We clean solar parks in dusty regions, where drones carry our equipment from one string of modules to the next.
We need a battery-powered robot that a drone sets down on the glass, that dry-cleans the string by itself, and that the drone then fetches.

1. Volume and cost: 200 a year, a middle-priced product.
2. Mass: aim for 12 kg. The drone cannot take more than 16 kg.
3. Size: at most 800 mm long, 800 mm wide and 360 mm high.
4. Pick-up: the drone's grabber closes from above on a round bar, 9.5 mm across, and needs 100 mm free under it. The robot must hang within 5 degrees of level. The pick-up must bear four times the robot's weight.
5. Guidance: the grabber steers by markers, which need a flat field of at least 330 x 180 mm under the bar, facing up.
6. Cleaning: no water, at least 550 mm wide in one pass, at 0.25 m/s or more. The robot turns on the glass by itself.
7. Grip: it works and parks on dry, dusty glass sloped up to 20 degrees, and crosses 20 mm gaps between modules without losing its hold.
8. Safety: it stops by itself before it drives off an edge. A person beside it can stop it by hand at once.
9. Energy: 24 V, at most 120 W at work, two hours on a charge. It is charged without being opened.
10. Environment: outdoors in sun, dust, dew and rain, in air from -10 to 35 °C.
11. Handling: one person can carry it. Worn running gear and clogged filters are changed on site without opening the electronics.

# The design

**Holding on to dusty glass**

The slope decides the layout. My pieces and bought units add up to about 13.7 kg, so I work with 134 N. At 20 degrees, 134 x sin 20 = 46 N pulls downhill. The glass carries 134 x cos 20 = 126 N, of which a brush resting on it takes about 20 N. The running gear is left with 106 N and needs a friction of 46/106 = 0.43 before any brush drag. I don't trust dusty glass for that, and ballast would cost mass and hardly change the ratio.

So I add suction. A cup under the belly would drag its seal through the dust and let go at every gap. Four driven wheels have nowhere to put suction. Two perforated belts do: their pockets lie still on the glass while they hold, so suction turns straight into traction. Each pocket is 14 x 32 mm, about 430 mm², or 4.3 N at 10 kPa. Four shoes over about four pockets each give 69 N, and the friction needed falls to 46/175 = 0.26, or 52/175 = 0.30 with 6 N of brush drag.

The shoes stand 249 mm apart along each belt, and their grooves are 84 mm long. That leaves 165 mm between them, so a 20 mm gap crossed at right angles never lies under both. Front and rear pairs have their own blowers, and a 2 mm hole throttles each pocket, so an open pocket doesn't empty the others. Each shoe is an acetal runner that two springs press on the belt's toothless lane. A silicone bellows seals it to a chamber on the side plate.

The belts are T10, 40 mm wide, on 18-tooth pulleys: 180 mm a turn, so 110 r/min gives 0.33 m/s. Each gearmotor is rated at 2.7 N m, or 2.7/0.02865 = 94 N at the belt. Turning on the spot is the hard case. With a friction of 0.8 and 183 N on the glass, a 400 mm track needs about 0.8 x 183 x 0.4/4 = 15 N m. Over the 336 mm between the tracks that is 44 N each. With half the slope pull, 67 N stands against 94 N. The spring brake holds 0.1 N m before the 27:1 gearbox, again about 94 N a track, so a parked robot is safe as far as the belts grip.

A gearbox shaft should not carry the belt alone. A hub reaches into the hollow pulley and holds a 6801 bearing 7.5 mm from the belt's middle. At the front, one 7075 shaft carries both idlers and is pushed ahead by 163 N a side, about 80 N in each belt run. A sleeve inside each spring lets the idler give only 0.5 mm under peak pull.

**A brush that reaches the edge first**

Fourteen 44.5 mm segments make a 623 mm roller, wider than the tracks, so it runs ahead of them. A motor beside the roller would take sweeping width; I put it inside the core, in a fixed tube. Its 0.8 N m gives 0.8/0.054 = 15 N at the bristle tips, against about 6 N if 20 N of brush rubs at 0.3. The frame hinges on the side plates and floats 10 degrees each way, so its own weight sets the pressure.

This layout has a price. The front edge sensors are 138 mm behind the brush axis. At each edge the brush drops 23 mm onto its stops before the robot knows the edge is there. I estimate about 10 g for that, still to be tested. The beam is 19.05 mm square tube with a 2 mm wall, and sleeves carry the screws' clamp onto its lower wall.

**Hanging from one bar**

Four times the weight is 535 N. A lifting eye on the hood would load thin plastic. Instead, an arched bail stands on two milled rails, screwed to the side plates and tied across by a crossmember. As a plain beam over its 322 mm span, the rod would see 535 x 322/4 = 43 N m. The pull draws the feet together, and the sockets hold them apart with roughly 97 N; over 225 mm that takes off 22 N m. The remaining 21 N m over 85 mm³ is 250 MPa. That leaves 6061 almost no margin, so the rod is 7075-T6. The bail stands 58 mm ahead of the middle because the brush draws the balance forward.

The marker plate lies over the satellite aerial, so it is phenolic laminate and not metal.

**Frame, skin and two hundred a year**

At this volume I avoid dedicated tools where I can. Side plates, crossmember and links are laser-cut 6061, with seats and threads made in jigs. Tray, shelf and battery strap are folded 5052 sheet. Hubs, caps and axles are turned. Deck and housing are vacuum-formed ASA, which needs only one tool half and asks for draft and round corners. The suction chambers, 800 a year with ducts and guides in one piece, do earn an injection mould. The pods are printed.

In the sun the shells grow up to 1.5 mm more than the frame, so their holes are wide. The housing's screws bear on stainless pillars, which set the squeeze of its gasket. Foam seals the deck and the battery hatch, and the tray drains at its lowest point. A filtered fan blows 5 l/s through the tub: with 60 W inside, 60/(1.2 x 1005 x 0.005) = 10 K over the air.

The battery is 24 V, 12 Ah. Blowers, brush, tracks, brakes, electronics and fan add up to 112 W; 80% of 288 Wh lasts 2.05 hours. One control board feeds three motor drivers, alike but for one relay. The stop button and a watchdog each drop two relays, which cut the drives and close the brakes; the blowers keep running, so that the grip stays. The brush has no brake and would run down, so the relay on its driver drops with the brakes' supply and shorts the motor's windings. The brush lead leaves a sealed socket on the left skirt, hangs in a loop to the beam, and runs through arm and stub to the motor. A second sealed socket, on the right, charges the pack.

**Putting it together**

Tray and side plates come first, with the idler shaft between them. Then come motors, hubs and take-ups, blowers and pipes, crossmember and rails. The deck drops on with its pods, then bail and handles. Belts, wheels and suction shoes go in under the arches with the deck in place, and come out the same way. Suction filters pull out once a hose is off. Shelf, boards and housing follow, then the battery on its hatch from below, and last the brush unit on four screws.

**Check against the brief**

- Mass: the 12 kg aim is missed at about 13.7 kg; the 16 kg limit is met. I know no cheap way to save 1.7 kg: can you accept it?
- Size: met, at 706 x 724 x 323 mm with stop button, arm cover and bail.
- Pick-up: the bar is 9.525 mm with 132 mm free under its crown, met. The rod's crown bears four times the weight by calculation, with 250 MPa against a yield of about 500. Its feet, weakened by 5 mm cross holes, are still to be worked out; they, rails, screws and threads are to be pull-tested. I expect it to hang about 2 degrees off in pitch and 3 in roll, inside 5, to be confirmed on the hook.
- Marker field: met, 339 x 214 mm between the screw heads, though the bail crosses above it.
- Cleaning: width met at 623 mm, speed at 0.33 m/s. Turning has the torque; scrub on real glass is to be tested.
- Slope and gaps: to be tested on dusty glass. If one pair of shoes loses its hold at a gap, the friction needed rises to 52/141 = 0.37. The suction lasts only as long as the battery; without it a parked robot needs the 0.43. So at 20% charge the controller parks it and calls the drone: the 58 Wh left feed both blowers at their full 30 W, as over a gap, with electronics and fan, 77 W in all, for 0.75 hours, and it must be fetched within that. What a cold or aged pack still gives is to be measured. A shoe in mid-air still reads some vacuum behind its throttles, so I count a shoe as holding only from 8 kPa. Whether that limit tells the two apart depends on the blower.
- Edges: missed, and to be tested once the robot can slow down in time. The front sensors look down 36 mm ahead of the idler axles, which asks for 0.33²/(2 x 0.036) = 1.5 m/s² before any delay, and a delay of 0.1 s alone takes 33 mm. Downhill that needs more grip than parking does. A second pair ahead of the brush must first tell an edge from a gap and slow the robot to 0.1 m/s; then the same delay takes 10 mm, and 0.1²/(2 x 0.026) = 0.19 m/s² is enough. In reverse the controller allows no more than 0.1 m/s. There the rear pair, 39 mm behind the axle, itself lets a 20 mm gap pass, which after the same delay leaves 9 mm and asks for 0.1²/(2 x 0.009) = 0.56 m/s². The second pair costs some length and another lead to the brush unit. Its holders on the floating frame, the lead's way and a plug for it are still to be worked out, since the eight pins of the brush plug are taken.
- Hand stop: not shown yet. A button on the tail closes the tracks' brakes, but they stop the robot only as well as the belts grip; the brush loses its supply and is slowed by its shorted motor. How far the robot slides downhill, and how fast the brush halts, is to be measured.
- Energy: 112 W and 2.05 hours by the sums above, which leaves little to spare, so to be tested. That counts the belts' holes as covered: one blower at its full 30 W over a gap makes it 130 W, and peaks reach 230 W. If your 120 W is a ceiling and not a mean, this is missed, and the controller must cap drives and blowers: which do you mean? Charging through the outside socket is met.
- Weather: sealing and heat are to be tested.
- Handling: one handle bears the whole weight, 140 x 109/4 = 3.8 N m over 49 mm³, or 78 MPa. The handles stand behind the balance point, though, so on them the robot dips its brush; by the bail it hangs nearly level, but with 336 mm from the hand to the robot's rear end. Whether one person can carry 13.7 kg that way is to be tried; if not, the handles must move forward to the balance point. Service of belts, wheels and filters is met; a battery change takes ten screws and four nuts.
- Volume: the processes suit 200 a year. Cost: not costed; prices for pieces and bought units must first show whether it stays in the middle range.

The model that follows doesn't have the second pair of edge sensors yet. That, the tests of slope, hand stop and pick-up, and the other open points above hold up its release; so does the mass, until you accept it.

design.py (build123d, millimetres) builds the pieces and their assembly, and ends with product, the parts list, where each made piece names the folder of its shop programs. Part 1 of 4:

FILE: design.py
"""Drone-carried solar panel cleaning robot: two suction tracks and a floating roller brush.

x points to the robot's left, y to its rear, z up from the glass. Pieces that lie across the
robot are built along their own z, which points outboard.
"""
import functools
import math

from build123d import *


# ---------------------------------------------------------------- stock and standard sizes
SHEET = 1.52  # 5052 sheet of tray, straps and covers
SHEET_R = 2  # inner bend radius
PITCH = {3: 0.5, 4: 0.7, 5: 0.8, 8: 1.25}  # ISO coarse threads
CLEAR = {3: 3.4, 4: 4.5, 5: 5.5, 8: 8.2}  # clearance holes
CLINCH_HOLE = {3: 4.2, 4: 5.4}  # seats of clinch nuts and standoffs
WASHER, WIDE_CLEAR = (4.3, 9, 0.8), 5.2  # ISO 7089 M4, and the hole under it where a piece is set by hand
WIDE_WASHER = {3: (3.2, 9, 0.8), 5: (5.3, 15, 1)}  # ISO 7093
LEAD_IN = 0.5  # chamfer on seats and shaft ends
B608, B6801, B6803 = (8, 22, 7), (12, 21, 5), (17, 26, 5)  # ISO 15 ball bearings, sealed on both sides: bore, outside, width

# ---------------------------------------------------------------- deck shell
WALL = 2.5  # formed wall
DRAFT = 1.5  # of the skirts
DECK_Z, DECK_FLAT, SHOULDER = 106, 115, 6  # top, half width of its flat middle, fall of the shoulders in degrees
DECK_X, DECK_Y, DECK_RIM = 193, 262, 18  # half sizes at the lowest rim, and its height
TAIL_CHAMFER, TAIL_RIM = 16, 34
ARCH_Y, ARCH_Z, ARCH_R = 233, 62, 27  # wheel opening in each skirt
CHIN_X, CHIN_Z = 166, 32  # the front rim is raised over the brush links
BAY_X, BAY_FRONT, BAY_REAR, BAY_R = 88, -222, 212, 12  # opening under the housing
SHELL_SCREW_X, SHELL_SCREW_DX, SHELL_SCREW_Y, SHELL_SCREW_DY = 140.5, 25, -246.5, 11  # four on each shoulder
SOCKET_Y, SOCKET_Z, SOCKET_D = -190, 83, 16

# ---------------------------------------------------------------- housing, hatch and marker plate
HOUSING_X, HOUSING_TOP_X, HOUSING_Z, HOUSING_Y = 114, 100, 165, 259
NOSE_Z, NOSE_END, TAIL_START, TAIL_Z = 138, -125, 238, 116
HOUSING_WALL, REBATE_WALL, HOUSING_R = 2.58, 2.45, 4  # wall as drawn out, the same in the hatch's rebate and the screws' seats, and edge radius
TAIL_WALL = 2.65  # what the nut and screws behind the tail bear on
GASKET_T, SEAM, GASKET_W = 3, 2, 4  # closed-cell foam under the housing: free, squeezed, width
HATCH_GASKET_T, HATCH_SEAM, GASKET_LOBE = 2, 1.4, 3  # over the battery hatch: free, squeezed, and its width round a screw's hole
RECESS_Y, RECESS_Z, RECESS_DEEP, RECESS_RAMP = (25, 195), 114, 5, 7
HATCH_X, HATCH_LONG, HATCH_LIP, HATCH_T, HATCH_R, HATCH_GAP, LIP_GAP, LIP_NOTCH = 92, 124, 16, 1.21, 1.5, 1, 3, (14, 2.5)
HATCH_TAPE, TAPE_RING, TAPE_AT = (1.5, 12), (164, 104), 62  # the nose hatch is bonded in a closed rebate: thickness and width of the tape, its middle line, and how far up the nose its middle lies
REBATE = HATCH_T + HATCH_TAPE[0]
NOSE_SCREW, SIDE_SCREW_X, SIDE_SCREW_Y = (99.5, -241), 106.5, (-5, 231)
SEAT_R, SEAT_DRAFT, NOSE_SEAT_Z, SIDE_SEAT_Z = 4.75, 1, 140.5, 116  # each screw's seat is formed in the closed wall, and is open on one side, so that rain runs off
PILLAR_HEX, PILLAR_D, PILLAR_STUD, PILLAR_THREAD, PILLAR_FREE = 6.35, 5, 7, 6, 3.5  # the screws bear on pillars, not on the ASA: flats, neck, stud, blind thread, room between hexagon and wall
SEAL_RING, SEAL_FITTED = (PILLAR_D, 9, 1.5), 1.2  # EPDM ring round each neck, and its height under the washer
SEAT_HOLE, PILLAR_HOLE, DECK_HOLE = 6, 9.5, 6  # round necks, pillars and M3 screws: in the sun the shells grow 1.5 mm more than the frame
STOP_AT, STOP_D, SWITCH_AT, SWITCH_D = (50, 3), 16, (-50, 3), 23  # stop button and main switch on the tail, far from the brush
MARKER_X, MARKER_Y, MARKER_T, MARKER_R, MARKER_SPARE = 107, (-137, 241), 2, 16, ((38, 232), (48, 232))
POST_X, POST_Y, POST_H = 89, (-115, 230), 14

# ---------------------------------------------------------------- pods, bail and handles
POD_Y, POD_Z, POD_W, POD_LONG, POD_H, POD_R, POD_FALL = -236, 35, 36, 61, 61.5, 16, 13
POD_EAR, POD_EAR_T, POD_EAR_Z, POD_NECK, POD_SLOT = 46, 7, 34, 24, 6
POD_SCREW, POD_SCREW_Z = 16.5, 42
POD_LEAD_Z, POD_LEAD_WAY, POD_LEAD_HOLE = 40, 8, 12  # the sensor's plug passes
POD_RELIEF = (39, 5.5, 8)  # depth, edge and eaves of the room in which idler and belt come off
SONAR_D, SONAR_LONG, SONAR_AT = 18, 30, 48  # M18 ultrasonic sensor
ROD_X, BAIL_Y, BAIL_D, BAIL_KNEE, BAIL_R, BAIL_BEND = 161, -58, 9.525, 187, 120, 60
CROWN_R = BAIL_R + (ROD_X - BAIL_R) / math.cos(math.radians(BAIL_BEND))
BAIL_TOP = BAIL_KNEE + CROWN_R - (CROWN_R - BAIL_R) * math.sin(math.radians(BAIL_BEND))
HANDLE_Y, HANDLE_D, HANDLE_Z, HANDLE_R = (-41, 68), 7.938, 141, 12
RAIL_Z, RAIL_W, RAIL_H, RAIL_WEB, RAIL_END, RAIL_R, RAIL_PITCH = 83, 25.4, 20, 7, 9, 8, 12  # lift rail
RAIL_SCREW_Y = (-67.5, -49.5, 58.5)  # its screws into the side plate
SPAN_PLAY = 1.5  # a bent handle's span varies: its rear socket is a slot, and that foot's screw has as much room
BAIL_SCREW, HANDLE_SCREW = 5, 4  # they pass from the battery's bay through side plate and rail, and are screwed across the feet
FOOT_Z = RAIL_Z - RAIL_H / 2

# ---------------------------------------------------------------- frame
SIDE_X, SIDE_T, SIDE_Y, SIDE_TOP = 143, 4.76, 255, 97  # side plate: outer face, thickness, half length, top
TUB_X = SIDE_X - SIDE_T
FLOOR_Z, TUB_FRONT, TUB_REAR, TUB_TOP = 16, -228, 250, DECK_Z - WALL
TROUGH_Z, TROUGH_Y, TAIL_RAMP, DRAIN = 10.5, (170, 190, 208), 32, (120, 3)  # the floor dips under the track motors, and rises behind the belts
FLANGE_Y, FLANGE_Z, FLANGE_SCREW_Y, FLANGE_SCREW_Z, NUT_ROOM = 148, 28, (-140, -20, 20, 140), 23, 19
TAB_Z, TAB_LONG, TAB_SCREW_IN, TAB_SCREW_Z = (56, SIDE_TOP), 21, 13, (65, 83)
LIP_X, FRONT_LIP, REAR_LIP = 111.8, 22, 28
RIB_T, RIB_H, RIB_PLAY, RIB_OVER = 3.04, 11, 0.1, 3  # a rib bears the deck under each side of the housing's gasket
TUB_SEAL_T, TUB_SEAL_FITTED, TUB_SEAL_W = 6, 4, 7  # foam between the deck and the top of the tub
CROSS_T, CROSS_END, CROSS_H, CROSS_PAD = 7.94, 71, 13, 80
GROMMET_TOP, GROMMET_LIP = 95.5, 1.5  # split grommets lie in open notches, so that the deck lifts off with its leads
GROMMET, GROMMET_Y, SMALL_GROMMET, SMALL_GROMMET_Y = (10, 5.5), -184, (7, 3), (-199, 180)  # hole and bore
BELLY, BELLY_OPENING, BELLY_RING, BELLY_SCREW_AT = (248, 182), (214, 154), (232, 168), (75, 40)  # battery hatch under the floor, and the middle line of its gasket
FAN, FAN_Z, FAN_PITCH, FAN_BORE, FAN_HUB, FAN_FLANGE, FAN_HOLE = (60, 25), 68.5, 50, 57, 31, 4, 4.3  # it blows 5 l/s in through the rear wall, and keeps the tub within 11 K of the air outside
FAN_WAY, FAN_FILTER, FILTER_BASE, FILTER_NOTCH = 48, (60, 12), 3, (68, 101)  # height of the wall's opening; the filter stands out through a notch in the rear skirt, of this width and top
VENTS, VENT, VENT_PITCH, VENT_Z = 20, (2.5, 40), 6.5, 70  # the air leaves by slots in the front wall, sheltered by the skirt

# ---------------------------------------------------------------- tracks
AXLE_Z, END_Y, ROAD_Y, BELT_X, BELT_W = 32, 200, 49, 148, 40
TOOTH_PITCH, PULLEY_TEETH, TOOTH_ROOT, TOOTH_TIP, TOOTH_H, CORD = 10, 18, 5.3, 3.5, 2.5, 0.92  # T10 to ISO 17396
PITCH_R = TOOTH_PITCH * PULLEY_TEETH / (2 * math.pi)
LAND_R = round(PITCH_R - CORD, 2)  # over it lie the belt's 2 mm back and 2.3 mm of facing
DRUM_R = LAND_R - TOOTH_H
LANE, LANE_RIB, LANE_AT = 16, 15, BELT_X + BELT_W / 2 - SIDE_X  # smooth lane amid the belt, what runs in it, and its distance from the side plate
SUCTION_POCKET, POCKET_R, SUCTION_HOLE = (14, 32, 1.2), 4, 2  # each hole throttles its pocket: over a gap it draws 0.25 l/s, and the others hold
WHEEL_D, WHEEL_START, WHEEL_END, RIM_T = 55, BELT_X - SIDE_X, 45.5, 3  # along the axle, from the side plate
CAP_HOLE, CAP_SCREW_R, CAP_SCREWS, CAP_PILOT = 11, 16.5, 4, 3.4
SEAT_START, SEAT_END, SHOULDER_BORE = 7.5, 42, 19  # bearings in the wheel
WHEEL_SEAT = B608[1] - 0.1  # the outer rings are pressed in, and are still tight at 60 C, when the acetal has grown by 0.09
LIGHTENING_D, LIGHTENING_R = 9, 18  # holes between the cap's screws
AXLE_HEX, AXLE_NECK, AXLE_THREAD, END_PLAY = (15.875, 4.5), 12, 18, 0.2
IDLER_SHAFT_D, SPRING_FLAT, SLIDE_BUSH, BUSH_FLANGE = 15.875, (6.5, 16), (12.1, 14, 4.5), (26, 1.5)  # one shaft carries both idlers, and slides in bushes whose flanges close the slots
TAKE_UP, TENSION, JACK_IN, JACK, JACK_LONG = (2, 5), (19.8, 16, 9.53), 10, 5, 80  # idler slot ahead and behind, tension block, jack screw from the side plate, its thread and length
TENSION_SPRING = dict(wire=2.2, outer=15, active_coils=4.5, free_length=28, fitted_length=20.5)  # 21.7 N/mm, 163 N; 156 to 171 N from -10 to 60 C
JACK_WASHER, STOP_SLEEVE = (5.3, 10, 1), (5.3, 10, 20)  # ISO 7089 M5, and the sleeve in the spring: under the peak pull the idler gives 0.5 mm, too little for a tooth to jump
GUIDE, GUIDE_SCREW = (11, 31, 15.88), (5.5, 11.3)  # bar behind the front wall
TRACK_MOTOR = dict(d=42, gear=42, long=118, boss=25, circle=35, screw=4, shaft=22, flat=16)
HUB_D, HUB_T, HUB_NOSE, HUB_LONG, HUB_PILOT, HUB_SEAT = 46, 4.5, 24.5, 22.6, 2, 15
HUB_RING, HUB_GROOVE = (18.3, 21.8, 1), 1.1  # snap ring SB 21 before the bearing: inside, groove, thickness; width of its groove
SHAFT_COLLAR, SHAFT_START, SHAFT_BORE_END, SHAFT_SET = 17, -1.8, 18.5, 8
SET_SCREW = 5  # hardened, on the flats of the motors' shafts: 7 N m
KEY, KEY_AT, KEY_SEAT, KEYWAY = (4, 16), 32.5, 2.5, 1.8  # DIN 6885 key 4 x 4 x 16: 37 MPa in the pulley at 4 N m
PULLEY_ROOM, PULLEY_SEAT, PULLEY_HOLES = 42, 24, 17  # the hub reaches into the pulley; depth of its lightening holes

# ---------------------------------------------------------------- suction
SHOE_Y, HOSE_LOW, HOSE_HIGH, HOSE_OUT, HOSE_D, HOSE_BORE = 124.5, 34, 82, 233, 25, 18.5  # the hose's bore is 3% under its seats
HOSE_START = (188, 168)  # lower and upper end
RUNNER, RUNNER_R, RUNNER_HOLE = (96, 38, 6.35), 4, 3.2
RUNNER_Z = AXLE_Z - LAND_R  # it lies on the belt's lane
RUNNER_RIB, RUNNER_GROOVE, RUNNER_PORT, PORT_RECESS, RUNNER_SCREW = (LANE_RIB, 2.7), (84, 8, 3.5), 9, 11, 23
RUNNER_GAP, BELLOWS_D, BELLOWS_WALL, BELLOWS_NECK, BELLOWS_GRIP = 5.3, 21, 0.6, (13, 7), 0.5  # the runner rises 2 mm and drops 2.5; bore and length of the upper neck, and its oversize
RUNNER_SPRING, SPRING_SEAT = dict(wire=0.6, outer=7.8, active_coils=7, free_length=23.7, fitted_length=13.3), 8.2  # two press each runner on the belt, with 4.5 N each
RUNNER_POST, POST_PLAY = (6, 20), 0.2  # two posts slide in the chamber and take the belt's drag; washers on top keep the runner captive
TAPPING, TAPPING_RING, TAPPING_SEAT = (5, 2), (6, 1.5), (9, 1.15)  # way from each chamber to its vacuum sensor, and its orifice; the O-ring round it, and its seat
VACUUM_SENSOR, SENSOR_THREAD = (9, 18), (5, 4)
CHAMBER_R, CHAMBER_LONG, CHAMBER_FOOT, LUG_D, LUG_Y, LUG_Z, SPIGOT = 18, 44.5, 58, 16, 35, 25, 20
PIPE_D, PIPE_WALL, PIPE_X = 19.05, 1.5, (15, 186)
PIPE_CLIP, PIPE_GROOVE = (1.2, 2.5, 3.9), (18, 1.3)  # circlips DIN 471 19 x 1.2 on both sides of the side plate: thickness, width, lugs; their grooves
BLOWER_D, BLOWER_H, BLOWER_NECK, BLOWER_FEET, BLOWER_Z, VOLUTE_H = 56, 43, (26, 8), 35, 17.5, 20
BLOWER_CASE, BLOWER_PAD_T = 40, 2  # a gap pad, squeezed to 1.5, leads the 12 W of each motor from its aluminium case into the floor: 15 K
OUTLET, EXHAUST_X, EXHAUST_R, EXHAUST_Z = (47, -17), 70, 22, 12.5  # an elbow leads each blower's air out through the floor
TEE_X, FILTER, FILTER_TAB = 35, (14, 40), (10, 22)

# ---------------------------------------------------------------- brush unit
BEAM, BEAM_WALL, BEAM_Y, BEAM_Z, BEAM_X = 19.05, 2, -285.5, 40.5, (-340, 330)  # the wall under the sleeves bears the brush's drop onto its stops
BEAM_SPARE_X, BEAM_LEAD_X, PLUG_SCREW = (38, 62), 300, 13
BEAM_SPACER, BEAM_GROMMET = (4.3, 8, 15), (10, 7)  # sleeves lift the screws' heads to the beam's top; hole and bore of the grommet
PIVOT_Y, PIVOT_Z, FLOAT, STOP_R = -246, 24, 10, 20
CHEEK_Y, CHEEK_Z, CHEEK_R = -257, 55, 9  # the side plate ahead of pivot and stop, rounded below
LINK_T, LINK_GAP, LINK_NECK, LINK_EYE, LINK_PAD = 9.53, 16.4, 11, 7, 16
PIVOT_PIN, STOP_PIN, PIN_LONG, BUSH = 6, 6, 35, (10, 16)
BRUSH_Y, BRUSH_Z, BRUSH_R, SEGMENT, SEGMENTS = -374, 54, 54, 44.5, 14  # the bristles stand unbent on the glass
END_GAP, END_RING_T = 7, 10  # a foam ring takes up the 2 mm by which the segments grow or shrink against the core
BRUSH_X = (SEGMENT * SEGMENTS + END_GAP) / 2
TUFTS, TUFT_ROWS, SEGMENT_HUB = 40, 6, 57  # tufts are drawn solid
DOGS, DOG = 4, (8.8, 7)  # each segment drives the next by dogs that are as high as the whole end gap
ARM_H, ARM_X, ARM_OUT, ARM_STEP, ARM_BEVEL, IDLE_ARM_T = 30, 344, 371, -328, 2.5, 10
PLUG, PLUG_LONG, PLUG_R, LEAD_BORE = 14.9, 20, 2, 9
ARM_WALL, ARM_FLOOR, ARM_BOSS, ARM_SCREW_IN, ARM_DRAIN = 4.5, 11, 3.5, 5.5, (-8, 3)
CORE_D, CORE_WALL, CORE_PLUG, CORE_FLANGE, CORE_SCREW_R = 50.8, 1.2, 16, (57, 22), 18.5
CORE_FIT, CORE_STEP, STEP_W = 48.1, 44.4, 6  # lands of plugs and disc in the core, and the groove in which the core screws seat
CORE_RING, CORE_GROOVE, CORE_RING_IN = (45, 2), (45.2, 2.7), 3  # O-rings, squeezed by 20%, lie between every hole of the core and its inside, so far from a face
STUB_DISC, STUB_BOSS, STUB_END = (30, 6), 22, 16
CARRIER_SEAT, BREATHER, VENT_PATCH = 15, 5, (10, 0.3)  # the carrier lies against a shoulder of its stub; the core breathes through the idle stub and a membrane
BRUSH_MOTOR = dict(d=36, gear=30, long=80, boss=22, circle=28, screw=3, shaft=20, flat=15)
CUP_D, CUP_BORE, CUP_LONG, CUP_FLOOR, CUP_PLUG, CUP_GAP = 44, 37, 102, 4, 10, 2  # the black cup sheds the motor's 10 W over 2.2 mm to the core: 35 K
DISC_T, DISC_HUB, DISC_GAP, DISC_HOLLOW, DISC_HOLES = 20, (22, 10), 2, (23, 13), (8, 16.5)
CORE_HOLE, CORE_SLOT, CORE_SCREW_AT, CORE_THREAD = 5.6, 8.6, 7, 7.5  # the heads of M3 cap screws stand in the core's holes, the disc's in slots that leave 1.5 mm each way
CUP_X = BRUSH_X - CORE_PLUG - CUP_GAP  # outer end of the motor cup
DISC_X = CUP_X - CUP_LONG - DISC_GAP - DISC_HUB[1] - DISC_T  # inner face of the drive disc

# ---------------------------------------------------------------- electrics
BATTERY, BATTERY_Y, PAD_T, PAD_FITTED = (160, 140, 52), 0, 4, 2.8  # here the robot hangs within 3 degrees of level
BATTERY_PLUG, BATTERY_PLUG_AT, BATTERY_SOCKET, BATTERY_POLES = (20, 11, 16), ((-32, -59), (-60, -59)), 7, 8  # one plug for the load, one for the charge socket
STRAP_W, STRAP_FOOT, STRAP_SCREW, STRAP_LIP, STRAP_STUD, STRAP_WINDOW = 100, 24, (96, 30), (40, 16), (4, 10), (64, 30)
SHELF_X, SHELF_Y, SHELF_EDGE, SHELF_SCREW_X = 85, (-250, 241), 12, 60
SHELF_WINDOWS = ((0, -152, 120, 24), (0, -58, 130, 22), (0, 82, 140, 24), (0, 178, 110, 24))
SHELF_VENTS = ((0, -202, 136, 50), (0, -104, 76, 44), (0, 40, 112, 42), (0, -20, 112, 30))  # the tub's air reaches computer and control board from below
SHELF_TOP = DECK_Z + SHEET
STANDOFF_H, BOARD_T, BOARD_INSET, BOARD_R, BOARD_HOLE = 8, 1.6, 4, 3, 3.2
CONTROL_BOARD, CONTROL_Y = (140, 100), 14
DRIVER_BOARD, DRIVER_X, DRIVER_Y = (50, 62), (53, -53, 0), 130
DRIVER_STANDOFF_H, HEAT_PAD = 6, (30, 24, 5)  # a gap pad leads each bridge's heat into the shelf: 7 K/W, 31 K at 2.1 A
COMPUTER, COMPUTER_Y, COMPUTER_EARS = (90, 56, 28), -104, 51
AERIAL, AERIAL_Y, AERIAL_EARS = (36, 36, 14), 215, 23
CONTROL_PLUGS = {"battery": (-48, -41), "right sonar": (-22, -43), "front blower": (0, -43), "left sonar": (22, -43), "computer": (48, -43),
                 "right driver": (-50, 41), "right edge": (-31, 43), "brush driver": (-10, 41), "rear blower": (12, 43), "left edge": (31, 43), "left driver": (50, 41), "stop": (63, 12),
                 "fan": (63, 27), "front vacuum": (62, -29), "rear vacuum": (38, 23)}
DRIVER_PLUGS = {"control": (0, -23), "motor": (0, 23)}
CAMERA, CAMERA_AT, CAMERA_DIP, CAMERA_LENS = (30, 28, 20), (0, 0), 45, 14  # on the tail, 136 mm over the glass, it looks down astern and sees 380 mm of its width
CAMERA_SCREW, CAMERA_GASKET, CAMERA_LEAD_HOLE = 10, (1.2, 1), 8  # its gasket: free, squeezed
EDGE_SENSOR, EDGE_SENSOR_AT, EDGE_SENSOR_HOLES = (31, 20, 11), (239, 72), (25.4, 7)  # it lies on its side, and looks down behind the belt
POWER_WIRE, SIGNAL_LEAD, MOTOR_LEAD, TRACK_LEAD = 3.5, 3, 5.5, 7  # 2.5 mm2; 3 or 4 x 0.14 to 0.34; 3 x 0.5 + 5 x 0.14; 3 x 0.75 + 7 x 0.25

LOW = (Align.CENTER, Align.CENTER, Align.MIN)
HIGH = (Align.CENTER, Align.CENTER, Align.MAX)
SIDES = (1, -1)  # left, right


def tan(degrees):
    return math.tan(math.radians(degrees))


def polar(r, degrees):
    return r * math.cos(math.radians(degrees)), r * math.sin(math.radians(degrees))


def paired(x, ys):
    """Points on both sides of the middle."""
    return [(s * x, y) for y in ys for s in SIDES]


def round_about(ring, along):
    """Eight points on a rectangle, two on each side, at these distances from the sides' middles."""
    return paired(ring[0] / 2, (-along[1], along[1])) + paired(along[0], (-ring[1] / 2, ring[1] / 2))


LEAN = math.degrees(math.atan2(HOUSING_X - HOUSING_TOP_X, HOUSING_Z - DECK_Z))  # of the housing's sides
NOSE_Y = -HOUSING_Y + (NOSE_Z - DECK_Z) * tan(DRAFT)
NOSE_SLOPE = math.degrees(math.atan2(HOUSING_Z - NOSE_Z, NOSE_END - NOSE_Y))
NOSE = Plane((0, NOSE_Y, NOSE_Z), x_dir=(1, 0, 0), z_dir=(0, *polar(1, 90 + NOSE_SLOPE)))  # y runs up the nose
TAIL_FOOT = HOUSING_Y - (TAIL_Z - DECK_Z) * tan(DRAFT)
TAIL = Plane((0, (TAIL_FOOT + TAIL_START) / 2, (TAIL_Z + HOUSING_Z) / 2), x_dir=(1, 0, 0), z_dir=(0, HOUSING_Z - TAIL_Z, TAIL_FOOT - TAIL_START))
HOUSING_SCREWS = paired(NOSE_SCREW[0], [NOSE_SCREW[1]]) + paired(SIDE_SCREW_X, SIDE_SCREW_Y)
SEAT_ZS = [NOSE_SEAT_Z if y == NOSE_SCREW[1] else SIDE_SEAT_Z for _, y in HOUSING_SCREWS]
SHELF_END_SCREWS = paired(SHELF_SCREW_X, (NOSE_SCREW[1], SIDE_SCREW_Y[1]))
SHELF_MID_SCREWS = paired(SHELF_SCREW_X, SIDE_SCREW_Y[:1])
POSTS = paired(POST_X, POST_Y)
SHELL_SCREWS = [(i * SHELL_SCREW_DX / 2, j * SHELL_SCREW_DY / 2) for i in SIDES for j in SIDES]
ROD_YS = (BAIL_Y, *HANDLE_Y)
ROD_SCREWS = (BAIL_SCREW, HANDLE_SCREW, HANDLE_SCREW)
TUB_SCREWS = [(y, FLANGE_SCREW_Z) for y in FLANGE_SCREW_Y] + [(y, z) for y in (TUB_FRONT + TAB_SCREW_IN, TUB_REAR - TAB_SCREW_IN) for z in TAB_SCREW_Z]
CROSS_SCREWS = [(SIDE_SCREW_Y[0], RAIL_Z + s * RAIL_PITCH / 2) for s in SIDES]
LUG_SCREWS = [(e * SHOE_Y + s * LUG_Y, LUG_Z) for e in (-1, 1) for s in SIDES]
RAIL_SCREWS = [(y, RAIL_Z) for y in RAIL_SCREW_Y]
EDGE_SCREWS = [(EDGE_SENSOR_AT[0] + s * EDGE_SENSOR_HOLES[0] / 2, EDGE_SENSOR_AT[1] + EDGE_SENSOR_HOLES[1]) for s in SIDES]
GROMMETS = [(y, GROMMET_TOP - size[0] / 2, size[0]) for size, ys in ((GROMMET, [GROMMET_Y]), (SMALL_GROMMET, SMALL_GROMMET_Y)) for y in ys]  # y, z, hole
RIB_X = LIP_X + RIB_PLAY + RIB_T / 2
BLOWERS = [Pos(0, e * SHOE_Y) * Rot(0, 0, 90 + 90 * e) for e in (-1, 1)]
EXHAUSTS = [tuple((p * Pos(EXHAUST_X, OUTLET[1])).position)[:2] for p in BLOWERS]
BLOCK_BOLT = (SHELL_SCREW_Y, 85)
JACK_X = TUB_X - JACK_IN
GUIDE_Y = TUB_FRONT + SHEET
GUIDE_SCREWS = [(GUIDE_Y + GUIDE_SCREW[0], AXLE_Z + s * GUIDE_SCREW[1]) for s in SIDES]
BELLY_SCREWS = round_about(BELLY_RING, BELLY_SCREW_AT) + [(0, s * BELLY_RING[1] / 2) for s in SIDES]  # from the hatch's middle
STRAP_SCREWS = paired(STRAP_SCREW[0], (BATTERY_Y - STRAP_SCREW[1], BATTERY_Y + STRAP_SCREW[1]))
FLOOR_POSTS = paired(BLOWER_FEET, (-SHOE_Y, SHOE_Y))
TAPPINGS = [(e * SHOE_Y, HOSE_LOW) for e in (-1, 1)]
FAN_SCREWS = paired(FAN_PITCH / 2, (-FAN_PITCH / 2, FAN_PITCH / 2))
CAMERA_SCREWS = paired(CAMERA_SCREW, [0])
LINK_XS = [s * (SIDE_X - SIDE_T / 2 + k * (LINK_GAP + LINK_T) / 2) for s in SIDES for k in SIDES]
ARM_HUB = (BRUSH_Y - BEAM_Y, BRUSH_Z - BEAM_Z)  # the brush axis, from the middle of the beam
ARM_RISE = math.degrees(math.atan2(ARM_HUB[1] + (ARM_H - BEAM) / 2, BEAM / 2 - ARM_HUB[0]))
COVER_SCREWS = [(BEAM / 2 - ARM_SCREW_IN, BEAM / 2 - ARM_H + ARM_SCREW_IN + 1)] + [tuple((Pos(*ARM_HUB) * Rot(0, 0, -ARM_RISE) * Pos(28, s * (ARM_H / 2 - ARM_SCREW_IN))).position)[:2] for s in SIDES]


def board_holes(size, x=0, y=0):
    return [(x + i * (size[0] / 2 - BOARD_INSET), y + j * (size[1] / 2 - BOARD_INSET)) for i in SIDES for j in SIDES]


CONTROL_POSTS = board_holes(CONTROL_BOARD, 0, CONTROL_Y)
DRIVER_POSTS = [p for x in DRIVER_X for p in board_holes(DRIVER_BOARD, x, DRIVER_Y)]
UNIT_POSTS = paired(COMPUTER_EARS, [COMPUTER_Y]) + paired(AERIAL_EARS, [AERIAL_Y])


# ---------------------------------------------------------------- places
def at(x, y, z, way=(0, 0, 1)):
    """A place whose z points that way."""
    return Plane((x, y, z), z_dir=way).location


def across(side, x, y, z):
    """A place whose z points outboard on that side, and whose y points up."""
    return Plane((side * x, y, z), x_dir=(0, side, 0), z_dir=(side, 0, 0)).location


def on_skirt(side, y, z):
    return across(side, DECK_X - (z - DECK_RIM) * tan(DRAFT), y, z) * Rot(-DRAFT, 0, 0)


def on_shoulder(side):
    """Amid the four shell screws, square to the shoulder."""
    return Rot(0, 0, 90 - 90 * side) * Pos(SHELL_SCREW_X, side * SHELL_SCREW_Y, DECK_Z - (SHELL_SCREW_X - DECK_FLAT) * tan(SHOULDER)) * Rot(0, SHOULDER, 0)


def under_shoulder(side):
    """The tub seal's place, where the shoulder's underside begins; x runs down the shoulder."""
    return Pos(side * (DECK_FLAT - WALL * tan(SHOULDER / 2)), 0, TUB_TOP) * Rot(0, side * SHOULDER, 0) * Pos(0, 0, (TUB_SEAL_T - TUB_SEAL_FITTED) / 2 - TUB_SEAL_T * (side > 0)) * Rot(0, 90 - 90 * side, 0)


def pod_place(side):
    return on_skirt(side, POD_Y, POD_Z) * Rot(-90, 0, -90)


# ---------------------------------------------------------------- features that several pieces share
def drilled(d, depth):
    """What a twist drill takes out, from z = 0 down."""
    with BuildPart() as hole:
        with BuildSketch(Plane.XZ):
            Polygon((0, 0), (0, -depth - d / 2 / tan(59)), (d / 2, -depth), (d / 2, 0), align=None)
        revolve()
    return hole.part


def core_depth(d, depth):
    return depth + 3 * PITCH[d]


def tapped(d, depth):
    """A blind thread from z = 0 down, with its core hole."""
    with BuildPart() as hole:
        Cylinder(d / 2, depth, align=HIGH)
        add(drilled(d - PITCH[d], core_depth(d, depth)))
    return hole.part


def bent(points, t, r):
    """Section of bent sheet: points run along one face, and the metal lies on their left."""
    ways = [(Vector(b) - Vector(a)).normalized() for a, b in zip(points, points[1:])]
    pairs = list(zip([ways[0], *ways], [*ways, ways[-1]]))
    other = [Vector(p) + Vector(0, 0, 1).cross(a + b) * (t / (1 + a.dot(b))) for p, (a, b) in zip(points, pairs)]
    with BuildSketch() as section:
        Polygon(*points, *[(p.X, p.Y) for p in reversed(other)], align=None)
        for p, q, (a, b) in list(zip(points, other, pairs))[1:-1]:
            inner, outer = (q, p) if a.cross(b).Z > 0 else (p, q)
            fillet(section.vertices().sort_by_distance(inner)[0], r)
            fillet(section.vertices().sort_by_distance(outer)[0], r + t)
    return section.sketch


def rims(part, *spots):
    """The round edges at these (diameter, z)."""
    return [e for e in part.edges().filter_by(GeomType.CIRCLE) if any(abs(2 * e.radius - d) < 0.01 and abs(e.arc_center.Z - z) < 0.01 for d, z in spots)]


def stepped(*steps):
    """Half section of a round piece from (diameter, from z, to z)."""
    with BuildSketch() as section:
        for d, z0, z1 in steps:
            with Locations((0, z0)):
                Rectangle(d / 2, z1 - z0, align=(Align.MIN, Align.MIN))
    return Plane.XZ * section.sketch


# ================================================================ skin
def deck_body(wall=0):
    """The deck's outside, or the room that lies a wall inside it."""
    x, y, low = DECK_X - wall * (1 - tan(DRAFT)), DECK_Y - wall * (1 - tan(DRAFT)), DECK_RIM - wall
    cut = TAIL_CHAMFER - wall * (2 - math.sqrt(2))
    top, flat = DECK_Z - wall, DECK_FLAT - wall * tan(SHOULDER / 2)
    fall = top - (DECK_X + 5 - flat) * tan(SHOULDER)
    with BuildPart() as body:
        with BuildSketch(Plane.XY.offset(low)):
            Polygon((-x, -y), (x, -y), (x, y - cut), (x - cut, y), (cut - x, y), (-x, y - cut), align=None)
        extrude(amount=DECK_Z, taper=DRAFT)
        with BuildSketch(Plane.XZ):
            Polygon((-DECK_X - 5, 0), (DECK_X + 5, 0), (DECK_X + 5, fall), (flat, top), (-flat, top), (-DECK_X - 5, fall), align=None)
        extrude(amount=DECK_Y + 5, both=True, mode=Mode.INTERSECT)
        if not wall:
            fillet([e for e in body.edges() if e.center().Z > low + 1], WALL)
    return body.part


def skirt_holes():
    """(place, diameter) of every hole through the skirts."""
    holes = []
    for s in SIDES:
        holes += [(on_skirt(s, e * SHOE_Y, HOSE_HIGH), HOSE_D + 0.5) for e in SIDES] + [(on_skirt(s, SOCKET_Y, SOCKET_Z), SOCKET_D + 0.5)]
        holes += [(pod_place(s) * at(0, k * POD_SCREW, POD_SCREW_Z, (1, 0, 0)), CLEAR[3]) for k in SIDES]
        holes += [(pod_place(s) * at(0, 0, POD_LEAD_Z, (1, 0, 0)), POD_LEAD_HOLE)]
    return holes


def deck_holes():
    """(x, y, diameter) of the upright holes."""
    rods = [(x, y, (BAIL_D if y == BAIL_Y else HANDLE_D)) for x, y in paired(ROD_X, ROD_YS)]
    return [(x, y, math.ceil(d) + (1 if y < 0 else 2)) for x, y, d in rods] + [(x, y, PILLAR_HOLE) for x, y in HOUSING_SCREWS] + [(x, y, DECK_HOLE) for x, y in SHELF_END_SCREWS]


def bay():
    with BuildSketch() as opening:
        with Locations((0, (BAY_FRONT + BAY_REAR) / 2)):
            RectangleRounded(2 * BAY_X, BAY_REAR - BAY_FRONT, BAY_R)
    return opening.sketch


def make_deck():
    with BuildPart() as deck:
        add(deck_body())
        add(deck_body(WALL), mode=Mode.SUBTRACT)
        with BuildSketch(Plane.YZ):  # wheel arches, and the higher rim of the tail
            RectangleRounded(2 * ARCH_Y, 2 * ARCH_Z, ARCH_R)
            with Locations((DECK_Y, 0)):
                Rectangle(DECK_Y, 2 * TAIL_RIM)
        extrude(amount=DECK_X + 5, both=True, mode=Mode.SUBTRACT)
        with Locations((0, -DECK_Y, CHIN_Z)):
            Box(2 * CHIN_X, 20, CHIN_Z, align=HIGH, mode=Mode.SUBTRACT)
        with Locations((0, DECK_Y, FILTER_NOTCH[1])):
            Box(FILTER_NOTCH[0], 20, DECK_Z, align=HIGH, mode=Mode.SUBTRACT)
        with BuildSketch(Plane.XY.offset(DECK_Z + 1)):
            add(bay())
            for x, y, d in deck_holes():
                with Locations((x, y)):
                    Circle(d / 2)
        extrude(amount=-15, mode=Mode.SUBTRACT)
        with Locations([on_shoulder(s) * Pos(x, y) for s in SIDES for x, y in SHELL_SCREWS]):
            Cylinder(CLEAR[4] / 2, 3 * WALL, mode=Mode.SUBTRACT)
        for place, d in skirt_holes():
            with Locations(place):
                Cylinder(d / 2, 3 * WALL, mode=Mode.SUBTRACT)
    return deck.part


def housing_side(z, wall=0):
    return HOUSING_X - (z - DECK_Z) * tan(LEAN) - wall / math.cos(math.radians(LEAN))


def hatch_line(down, lip, long):
    """Front lip, corner and rear end of a section that lies so far under the nose."""
    corner = NOSE.from_local_coords((0, down * tan((90 - DRAFT - NOSE_SLOPE) / 2), -down))
    foot, end = corner - Vector(0, *polar(lip, 90 - DRAFT)), NOSE.from_local_coords((0, long, -down))
    return [(p.Y, p.Z) for p in (foot, corner, end)]


def screw_seat(wall):
    """Room over a screw's seat, which lies on z = 0 and opens toward +x; or the same, grown by the wall."""
    with BuildPart() as room:
        with BuildSketch(Plane.XY.offset(-wall)):
            with Locations((SEAT_R, 0)):
                SlotCenterToCenter(2 * SEAT_R, 2 * (SEAT_R + wall))
        extrude(amount=HOUSING_Z - SIDE_SEAT_Z + wall, taper=-SEAT_DRAFT)
        if wall:
            fillet(room.edges().group_by(Axis.Z)[0], wall + 0.7)
    return room.part


def housing_body(wall=0):
    """The housing's outside, or the room that lies a wall inside it."""
    low, top = DECK_Z - wall, HOUSING_Z + 1
    foot = HOUSING_Y + 2 * wall * tan(DRAFT)
    with BuildPart() as body:
        with BuildSketch(Plane.YZ):
            Polygon((-foot, low - wall), (foot, low - wall), (TAIL_FOOT, TAIL_Z), (TAIL_START, HOUSING_Z), (NOSE_END, HOUSING_Z), (NOSE_Y, NOSE_Z), align=None)
            if wall:
                offset(amount=-wall, kind=Kind.INTERSECTION)
        extrude(amount=HOUSING_X + 5, both=True)
        with BuildSketch(Plane.XZ):
            Polygon(*[(s * housing_side(z, wall), z) for s, z in ((-1, low - 1), (1, low - 1), (1, top), (-1, top))], align=None)
        extrude(amount=HOUSING_Y + 5, both=True, mode=Mode.INTERSECT)
        fillet([e for e in body.edges() if e.center().Z > DECK_Z + 1], HOUSING_R - 0.85 * wall)  # the sheet fills the corners a little
        if not wall:
            split(bisect_by=Plane.XY.offset(DECK_Z + SEAM))
        for s in SIDES:  # recess in each side, with ramps at its ends and its sill
            face = Plane((s * housing_side(RECESS_Z, wall), sum(RECESS_Y) / 2, RECESS_Z), x_dir=(0, s, 0), z_dir=(s * polar(1, LEAN)[0], 0, polar(1, LEAN)[1]))
            for deep, ramp in ((-RECESS_DEEP, -RECESS_RAMP), (RECESS_DEEP, RECESS_RAMP)):
                with BuildSketch(face.offset(-deep)):
                    with Locations((0, ramp - wall * (1 / 3 + tan(LEAN)))):
                        Rectangle(RECESS_Y[1] - RECESS_Y[0] - 2 * ramp + 2 * wall / 3, 80, align=(Align.CENTER, Align.MIN))
            loft(ruled=True, mode=Mode.SUBTRACT)
        with Locations([Pos(x, y, z) * Rot(0, 0, -90 if z == NOSE_SEAT_Z else 180 * (x < 0)) for (x, y), z in zip(HOUSING_SCREWS, SEAT_ZS)]):
            add(screw_seat(min(wall, REBATE_WALL)), mode=Mode.SUBTRACT)
        if not wall:  # rebate for the hatch
            with BuildSketch(Plane.YZ):
                Polygon(*hatch_line(REBATE, HATCH_LIP + LIP_GAP - 1, HATCH_LONG + HATCH_GAP), *hatch_line(-2, HATCH_LIP + LIP_GAP + 3, HATCH_LONG + HATCH_GAP + 1)[::-1], align=None)
            extrude(amount=HATCH_X + HATCH_GAP, both=True, mode=Mode.SUBTRACT)
        else:
            with BuildSketch(Plane.YZ):
                Polygon(*hatch_line(REBATE + REBATE_WALL, HATCH_LIP + LIP_GAP - 2.2, HATCH_LONG + HATCH_GAP - 0.2), *hatch_line(wall - 2, HATCH_LIP + LIP_GAP + 5, HATCH_LONG + HATCH_GAP + 6.5)[::-1], align=None)
            back = extrude(amount=HATCH_X + HATCH_GAP + 2.5, both=True, mode=Mode.PRIVATE)
            add(back.chamfer(2.2, None, [e for e in back.edges() if abs(e.center().X) > HATCH_X and e.length > HATCH_LIP / 1.2]), mode=Mode.SUBTRACT)
    return body.part


def housing_holes():
    """(place, diameter, depth)"""
    holes = [(Pos(x, y, z), SEAT_HOLE, HOUSING_WALL + 0.5) for (x, y), z in zip(HOUSING_SCREWS, SEAT_ZS)]
    holes += [(Pos(x, y, HOUSING_Z), CLEAR[3], 2 * HOUSING_WALL) for x, y in POSTS]
    tail = [(STOP_AT, STOP_D + 0.5), (SWITCH_AT, SWITCH_D), (CAMERA_AT, CAMERA_LEAD_HOLE), *[((CAMERA_AT[0] + x, CAMERA_AT[1] + y), CLEAR[3]) for x, y in CAMERA_SCREWS]]
    return holes + [(TAIL.location * Pos(spot), d, 2 * HOUSING_WALL) for spot, d in tail]


def make_housing():
    with BuildPart() as housing:
        add(housing_body())
        add(housing_body(HOUSING_WALL), mode=Mode.SUBTRACT)
        for place, d, depth in housing_holes():
            with Locations(place * Pos(0, 0, 1)):
                add(drilled(d, depth + 1), mode=Mode.SUBTRACT)
    return housing.part


PILLAR_CORNERS, PILLAR_RELIEF = 7.4, (2.3, 1.1)  # over the hexagon, and the stud's run-out


def pillar_heights(seat):
    """Of its hexagon and of its neck, for a seat at that height."""
    return seat - HOUSING_WALL - PILLAR_FREE - TUB_TOP, seat + SEAL_FITTED - TUB_TOP


def pillar_blank(seat):
    hexagon, top = pillar_heights(seat)
    with BuildPart() as blank:
        revolve(stepped((3, -PILLAR_STUD, 0), (PILLAR_CORNERS, 0, hexagon), (PILLAR_D, 0, top)))
        chamfer(rims(blank, (3, -PILLAR_STUD), (PILLAR_D, top)), 0.3)
    return blank.part


def pillar(seat):
    """Screwed into the frame at z = 0. Its neck passes the housing with play, and sets the squeeze of ring and gasket: 45 N, 1.2 MPa on the ASA."""
    with BuildPart() as part:
        add(pillar_blank(seat))
        with BuildSketch():
            RegularPolygon(PILLAR_HEX / 2, 6, major_radius=False)
        extrude(amount=HOUSING_Z, both=True, mode=Mode.INTERSECT)
        with Locations((0, 0, -PILLAR_RELIEF[1])):
            add(make_ring(PILLAR_RELIEF[0], PILLAR_D, PILLAR_RELIEF[1]), mode=Mode.SUBTRACT)
        with Locations((0, 0, pillar_heights(seat)[1])):
            add(tapped(3, PILLAR_THREAD), mode=Mode.SUBTRACT)
    return part.part


def make_side_pillar():
    return pillar(SIDE_SEAT_Z)


def make_nose_pillar():
    return pillar(NOSE_SEAT_Z)


def gasket(long, wide, r, thick, screws=(), hole=3.2, band=GASKET_W):
    """A flat ring about this middle line, with a lobe round each screw."""
    with BuildPart() as ring:
        with BuildSketch():
            RectangleRounded(long + band, wide + band, r + band / 2)
            RectangleRounded(long - band, wide - band, max(r - band / 2, 1), mode=Mode.SUBTRACT)
            for spot in screws:
                with Locations(spot):
                    Circle(hole / 2 + GASKET_LOBE)
                    Circle(hole / 2, mode=Mode.SUBTRACT)
        extrude(amount=thick)
    return ring.part


def make_housing_gasket():
    return gasket(2 * HOUSING_X - GASKET_W, 2 * HOUSING_Y - GASKET_W, HOUSING_R - GASKET_W / 2, GASKET_T)


def make_hatch_tape():
    return gasket(*TAPE_RING, BAY_R, HATCH_TAPE[0], band=HATCH_TAPE[1])


def make_hatch():
    """Lies on z = 0, with y up the nose. It is a name panel: the housing under it is closed."""
    line = [NOSE.to_local_coords(Vector(0, y, z)) + Vector(0, 0, HATCH_T) for y, z in hatch_line(HATCH_T, HATCH_LIP, HATCH_LONG)]
    with BuildPart() as hatch:
        with BuildSketch(Plane.YZ):
            add(bent([(p.Y, p.Z) for p in line], HATCH_T, HATCH_R))
        extrude(amount=HATCH_X, both=True)
        with BuildSketch(Plane(line[0], x_dir=(1, 0, 0), z_dir=Vector(1, 0, 0).cross(line[1] - line[0]))):
            SlotOverall(LIP_NOTCH[0], 2 * LIP_NOTCH[1])
        extrude(amount=2 * HATCH_T, both=True, mode=Mode.SUBTRACT)
    return hatch.part


def marker_outline():
    with BuildSketch() as outline:
        with Locations((0, sum(MARKER_Y) / 2)):
            RectangleRounded(2 * MARKER_X, MARKER_Y[1] - MARKER_Y[0], MARKER_R)
    return outline.sketch


def make_marker_plate():
    with BuildPart() as plate:
        extrude(marker_outline(), MARKER_T)
        with Locations([(x, y, MARKER_T) for x, y in (*POSTS, *MARKER_SPARE)]):
            Hole(CLEAR[3] / 2)
    return plate.part


def make_left_pod():
    """Stands on z = 0 with its back on x = 0."""
    way, (deep, edge, eaves) = POD_LEAD_WAY / 2, POD_RELIEF
    with BuildPart() as pod:
        with BuildSketch() as plan:
            Rectangle(POD_LONG, POD_W, align=(Align.MIN, Align.CENTER))
            fillet(plan.vertices().group_by(Axis.X)[-1], POD_R)
        extrude(amount=POD_H + 1)
        with BuildSketch(Plane.YZ):  # ears
            half = [(POD_W / 2, POD_EAR_Z - 6), (POD_EAR / 2, POD_EAR_Z), (POD_EAR / 2, POD_H + 1)]
            Polygon(*half, *[(-y, z) for y, z in half[::-1]], align=None)
        extrude(amount=POD_EAR_T)
        with Locations([(POD_EAR_T + POD_SLOT / 2, s * (POD_NECK + POD_W) / 2, POD_SCREW_Z - 2.9) for s in SIDES]):  # slots, whose floors keep the nuts from turning
            Box(POD_SLOT, POD_W, POD_H, align=LOW, mode=Mode.SUBTRACT)
        split(bisect_by=Plane((0, 0, POD_H), z_dir=(tan(POD_FALL), 0, 1)), keep=Keep.BOTTOM)
        with BuildSketch(Plane.YZ):
            with Locations([(s * POD_SCREW, POD_SCREW_Z) for s in SIDES]):
                Circle(CLEAR[3] / 2)
        extrude(amount=POD_EAR_T, mode=Mode.SUBTRACT)
        with BuildSketch(Plane.YZ):  # lead way
            with Locations((0, POD_LEAD_Z)):
                Polygon((-way, -7), (way, -7), (way, 3.5), (0, 4 + way), (-way, 3.5), align=None)
        extrude(amount=SONAR_AT, mode=Mode.SUBTRACT)
        with BuildSketch(Plane.YZ):  # room for the idler
            Polygon((edge, 0), (POD_W / 2, 0), (POD_W / 2, eaves + POD_W / 2 - edge + 1), (edge, eaves), align=None)
        extrude(amount=deep, mode=Mode.SUBTRACT)
        with Locations((SONAR_AT, 0, 0)):
            Cylinder(SONAR_D / 2 + 0.15, SONAR_LONG + 8, align=LOW, mode=Mode.SUBTRACT)
        with Locations((SONAR_AT, 0, SONAR_LONG + 8)):
            Cone(SONAR_D / 2 + 0.15, 1, SONAR_D / 2, align=LOW, mode=Mode.SUBTRACT)
    return pod.part


def make_right_pod():
    with BuildPart() as pod:
        add(mirror(make_left_pod(), Plane.XZ, mode=Mode.PRIVATE))
    return pod.part


def make_bail():
    """Its feet stand on z = 0."""
    knee = BAIL_KNEE - FOOT_Z
    with BuildPart() as bail:
        with BuildLine(Plane.XZ):
            leg = Line((ROD_X, 0), (ROD_X, knee))
            first = JernArc(leg @ 1, leg % 1, BAIL_R, BAIL_BEND)
            crown = JernArc(first @ 1, first % 1, CROWN_R, 180 - 2 * BAIL_BEND)
            last = JernArc(crown @ 1, crown % 1, BAIL_R, BAIL_BEND)
            Line(last @ 1, (-ROD_X, 0))
        with BuildSketch():
            with Locations((ROD_X, 0)):
                Circle(BAIL_D / 2)
        sweep()
        chamfer(bail.edges().group_by(Axis.Z)[0], LEAD_IN)
        with Locations([at(s * ROD_X, 0, RAIL_Z - FOOT_Z, (1, 0, 0)) for s in SIDES]):
            Cylinder(BAIL_SCREW / 2, BAIL_D + 1, mode=Mode.SUBTRACT)
    return bail.part

def make_handle():
    """Its feet stand on z = 0."""
    high = HANDLE_Z - FOOT_Z
    with BuildPart() as handle:
        with BuildLine(Plane.YZ):
            FilletPolyline((HANDLE_Y[0], 0), (HANDLE_Y[0], high), (HANDLE_Y[1], high), (HANDLE_Y[1], 0), radius=HANDLE_R)
        with BuildSketch():
            with Locations((0, HANDLE_Y[0])):
                Circle(HANDLE_D / 2)
        sweep()
        chamfer(handle.edges().group_by(Axis.Z)[0], LEAD_IN)
        with Locations([at(0, y, RAIL_Z - FOOT_Z, (1, 0, 0)) for y in HANDLE_Y]):
            Cylinder(HANDLE_SCREW / 2, HANDLE_D + 1, mode=Mode.SUBTRACT)
    return handle.part


# ================================================================ frame
def motor_circle(motor):
    return [polar(motor["circle"] / 2, 45 + 90 * k) for k in range(4)]


def keel(front, rear):
    """Corners (y, z) of the underside of tray and side plates. Set down on a tilt of 30 degrees, the robot meets the glass with its belts."""
    floor, trough = FLOOR_Z - SHEET, TROUGH_Z - SHEET
    return [(front, floor), (TROUGH_Y[0], floor), (TROUGH_Y[1], trough), (TROUGH_Y[2], trough), (rear, trough + (rear - TROUGH_Y[2]) * tan(TAIL_RAMP))]


def side_plate_holes():
    """(y, z, diameter) of the holes that the laser cuts to size."""
    holes = [(END_Y + y, AXLE_Z + z, CLEAR[4]) for y, z in motor_circle(TRACK_MOTOR)]
    holes += [(s * ROAD_Y, AXLE_Z, CLEAR[8]) for s in SIDES] + [(s * SHOE_Y, HOSE_HIGH, PIPE_D + 0.25) for s in SIDES]
    holes += [(y, RAIL_Z, CLEAR[d]) for y, d in zip(ROD_YS[:-1], ROD_SCREWS)]
    return holes + [(y, z, CLEAR[4]) for y, z in CROSS_SCREWS + GUIDE_SCREWS + [BLOCK_BOLT]]


def side_plate_blank():
    with BuildSketch() as blank:
        under = keel(CHEEK_Y, SIDE_Y)
        Polygon(*under, (SIDE_Y, SIDE_TOP), (-SIDE_Y, SIDE_TOP), (-SIDE_Y, CHEEK_Z + 3), (CHEEK_Y, CHEEK_Z), align=None)
        fillet(blank.vertices().sort_by_distance(under[0])[0], CHEEK_R)
        fillet([blank.vertices().sort_by_distance(p)[0] for p in (*under[1:], *paired(SIDE_Y, [SIDE_TOP]))], SHEET + SHEET_R)
        for y, z, d in GROMMETS:
            with Locations((y, z)):
                Circle(d / 2, mode=Mode.SUBTRACT)
                Rectangle(d - 1, d, align=(Align.CENTER, Align.MIN), mode=Mode.SUBTRACT)
        for y, z, d in side_plate_holes():
            with Locations((y, z)):
                Circle(d / 2, mode=Mode.SUBTRACT)
        with Locations((-END_Y + (TAKE_UP[1] - TAKE_UP[0]) / 2, AXLE_Z)):
            SlotCenterToCenter(sum(TAKE_UP), SLIDE_BUSH[1] + 0.2, mode=Mode.SUBTRACT)
        with Locations((HANDLE_Y[1], RAIL_Z)):
            SlotCenterToCenter(SPAN_PLAY, CLEAR[HANDLE_SCREW], mode=Mode.SUBTRACT)
        with BuildLine():  # the ends of this slot stop the brush float
            swing = FLOAT - math.degrees(0.4 / STOP_R)
            arc = CenterArc((PIVOT_Y, PIVOT_Z), STOP_R, 90 - swing, 2 * swing)
        SlotArc(arc, STOP_PIN + 0.8, mode=Mode.SUBTRACT)
    return blank.sketch


def make_side_plate():
    """x runs to the rear, y up."""
    with BuildPart() as plate:
        extrude(side_plate_blank(), SIDE_T)
        for spots, d in ((TUB_SCREWS + LUG_SCREWS + RAIL_SCREWS, 4), (EDGE_SCREWS, 3), (TAPPINGS, SENSOR_THREAD[0]), ([(END_Y, AXLE_Z)], TRACK_MOTOR["boss"]), ([(PIVOT_Y, PIVOT_Z)], BUSH[0])):
            with Locations([(y, z, SIDE_T) for y, z in spots]):
                Hole(d / 2)
    return plate.part


def make_tray():
    """A bead of sealant closes its reliefs and its seams to the side plates; it is left out"""
    floor, corner = FLOOR_Z - SHEET, SHEET + SHEET_R
    inner = TUB_X - corner  # half width of floor and walls, up to the bends
    with BuildPart() as tray:
        with BuildSketch(Plane.YZ):  # floor, both walls and their lips
            add(bent([(TUB_FRONT - FRONT_LIP, TUB_TOP - SHEET), (TUB_FRONT, TUB_TOP - SHEET), *keel(TUB_FRONT, TUB_REAR), (TUB_REAR, TUB_TOP), (TUB_REAR - REAR_LIP, TUB_TOP)], SHEET, SHEET_R))
        extrude(amount=TUB_X - 0.3, both=True)
        with BuildSketch(Plane.XZ):  # beside the lips, each wall has a slot for the rib and falls with the deck's shoulder
            slot = LIP_X + RIB_T + 2 * RIB_PLAY
            shoulder = [(x, TUB_TOP - TUB_SEAL_FITTED - (x - DECK_FLAT) * tan(SHOULDER)) for x in (slot, TUB_X)]
            Polygon((LIP_X, SIDE_TOP), (slot, SIDE_TOP), *shoulder, (TUB_X, DECK_Z), (LIP_X, DECK_Z), align=None)
            mirror(about=Plane.YZ)
        extrude(amount=DECK_Y, both=True, mode=Mode.SUBTRACT)
        with Locations([(s * (inner - 1 + 10), 0, floor) for s in SIDES]):  # bend reliefs
            Box(20, 2 * FLANGE_Y + 4, SHEET, align=LOW, mode=Mode.SUBTRACT)
        with Locations([(s * (inner - 1 + 10), 0, TAB_Z[0] - 2) for s in SIDES]):
            Box(20, 2 * DECK_Y, TUB_TOP, align=LOW, mode=Mode.SUBTRACT)
        with BuildSketch(Plane.XZ):  # floor flanges
            add(bent([(-TUB_X, FLANGE_Z), (-TUB_X, floor), (TUB_X, floor), (TUB_X, FLANGE_Z)], SHEET, SHEET_R))
        extrude(amount=FLANGE_Y, both=True)
        with BuildSketch(Plane.XY.offset(TAB_Z[0])):  # wall tabs
            add(bent([(-TUB_X, TUB_FRONT + TAB_LONG), (-TUB_X, TUB_FRONT), (TUB_X, TUB_FRONT), (TUB_X, TUB_FRONT + TAB_LONG)], SHEET, SHEET_R))
            add(bent([(TUB_X, TUB_REAR - TAB_LONG), (TUB_X, TUB_REAR), (-TUB_X, TUB_REAR), (-TUB_X, TUB_REAR - TAB_LONG)], SHEET, SHEET_R))
        extrude(amount=TAB_Z[1] - TAB_Z[0], dir=(0, 0, 1))
        with Locations([across(s, TUB_X, y, z) for s in SIDES for y, z in TUB_SCREWS]):
            Cylinder(CLEAR[4] / 2, SHEET, align=HIGH, mode=Mode.SUBTRACT)
        with Locations([across(s, TUB_X, e * ROAD_Y, AXLE_Z) for s in SIDES for e in SIDES]):
            Cylinder(NUT_ROOM / 2, SHEET, align=HIGH, mode=Mode.SUBTRACT)
        with Locations([(x, y, TROUGH_Z) for x, y in paired(DRAIN[0], [sum(TROUGH_Y[1:]) / 2])]):
            Cylinder(DRAIN[1] / 2, SHEET, align=HIGH, mode=Mode.SUBTRACT)
        with Locations([at(s * JACK_X, TUB_FRONT, AXLE_Z, (0, 1, 0)) for s in SIDES]):
            Cylinder(CLEAR[JACK] / 2 + 0.3, SHEET, align=LOW, mode=Mode.SUBTRACT)
        with BuildSketch(Plane((0, TUB_REAR, FAN_Z), x_dir=(1, 0, 0), z_dir=(0, -1, 0))):  # air inlet
            Circle(FAN_BORE / 2)
            Rectangle(FAN_BORE + 1, FAN_WAY, mode=Mode.INTERSECT)
            with Locations(FAN_SCREWS):
                Circle(CLEAR[4] / 2)
        extrude(amount=SHEET, mode=Mode.SUBTRACT)
        with BuildSketch(Plane((0, TUB_FRONT, VENT_Z), x_dir=(1, 0, 0), z_dir=(0, -1, 0))):  # air outlet
            with GridLocations(VENT_PITCH, 1, VENTS, 1):
                SlotOverall(*VENT[::-1], rotation=90)
        extrude(amount=-SHEET, mode=Mode.SUBTRACT)
        with Locations([(x, y, TUB_TOP) for x, y in HOUSING_SCREWS + SHELF_END_SCREWS if y != SIDE_SCREW_Y[0]]):
            Cylinder(CLINCH_HOLE[3] / 2, SHEET, align=HIGH, mode=Mode.SUBTRACT)
        with BuildSketch(Plane.XY.offset(floor)):
            with Locations(FLOOR_POSTS + [(x, BATTERY_Y + y) for x, y in BELLY_SCREWS]):
                Circle(CLINCH_HOLE[3] / 2)
            with Locations((0, BATTERY_Y)):
                RectangleRounded(*BELLY_OPENING, 6)
            with Locations(EXHAUSTS):  # the elbows seal in these
                Circle(HOSE_D / 2 - 0.2)
        extrude(amount=SHEET, mode=Mode.SUBTRACT)
    return tray.part


def crossmember_blank():
    under = TUB_TOP - CROSS_H
    half = [(TUB_X - 34, under), (TUB_X - 16, CROSS_END), (TUB_X, CROSS_END), (TUB_X, SIDE_TOP), (LIP_X, SIDE_TOP), (LIP_X, TUB_TOP), (CROSS_PAD, TUB_TOP), (CROSS_PAD - WALL, DECK_Z)]
    with BuildSketch() as blank:
        Polygon(*half, *[(-x, z) for x, z in half[::-1]], align=None)
        fillet(blank.vertices().filter_by_position(Axis.Y, under - 0.1, under + 0.1), 15)
    return blank.sketch


def crossmember_threads():
    """(place, diameter, depth)"""
    ends = [(at(s * TUB_X, z, CROSS_T / 2, (s, 0, 0)), 4, 10) for s in SIDES for _, z in CROSS_SCREWS]
    return ends + [(at(s * x, z, CROSS_T / 2, (0, 1, 0)), 3, 8.5) for s in SIDES for x, z in ((SIDE_SCREW_X, TUB_TOP), (SHELF_SCREW_X, DECK_Z))]


def make_crossmember():
    """x runs across the robot, y up."""
    with BuildPart() as member:
        extrude(crossmember_blank(), CROSS_T)
        for place, d, depth in crossmember_threads():
            with Locations(place):
                add(tapped(d, depth), mode=Mode.SUBTRACT)
    return member.part


def make_deck_rib():
    """Rests on the tray's walls and on the crossmember. x runs to the rear, y up."""
    with BuildPart() as rib:
        with BuildSketch():
            with Locations(((TUB_FRONT + TUB_REAR) / 2, TUB_TOP)):
                Rectangle(TUB_REAR - TUB_FRONT + 2 * RIB_OVER, TUB_TOP - SIDE_TOP, align=(Align.CENTER, Align.MAX))
                Rectangle(TUB_REAR - TUB_FRONT - 2 * (SHEET + 0.5), RIB_H, align=(Align.CENTER, Align.MAX))
            with Locations((SIDE_SCREW_Y[0], SIDE_TOP)):
                Rectangle(CROSS_T + 1, RIB_H, align=(Align.CENTER, Align.MAX), mode=Mode.SUBTRACT)
        extrude(amount=RIB_T)
    return rib.part


def make_tub_seal():
    """Stuck under the deck's shoulder, over a side plate and the corners of both walls. Turned over, it serves the other side."""
    reach, walls = SIDE_X - SIDE_T / 2 - DECK_FLAT, (TUB_FRONT + SHEET / 2, TUB_REAR - SHEET / 2)
    with BuildPart() as seal:
        with BuildSketch():
            with Locations((reach, sum(walls) / 2)):
                Rectangle(TUB_SEAL_W, walls[1] - walls[0] + TUB_SEAL_W)
            with Locations([(reach, y) for y in walls]):
                Rectangle(reach - 1, TUB_SEAL_W, align=(Align.MAX, Align.CENTER))
        extrude(amount=TUB_SEAL_T)
    return seal.part


def rail_outline():
    y0, y1, y2, y3 = RAIL_SCREW_Y[0] - 5.5, HANDLE_Y[0] + RAIL_END, RAIL_SCREW_Y[2] - 5.5, HANDLE_Y[1] + RAIL_END
    with BuildSketch() as outline:
        Polygon((0, y0), (RAIL_W, y0), (RAIL_W, y1), (RAIL_WEB, y1), (RAIL_WEB, y2), (RAIL_W, y2), (RAIL_W, y3), (0, y3), align=None)
        fillet(outline.vertices().filter_by_position(Axis.X, RAIL_WEB - 0.1, RAIL_WEB + 0.1), RAIL_R)
        fillet(outline.vertices().group_by(Axis.X)[-1], 1.5)
    return outline.sketch
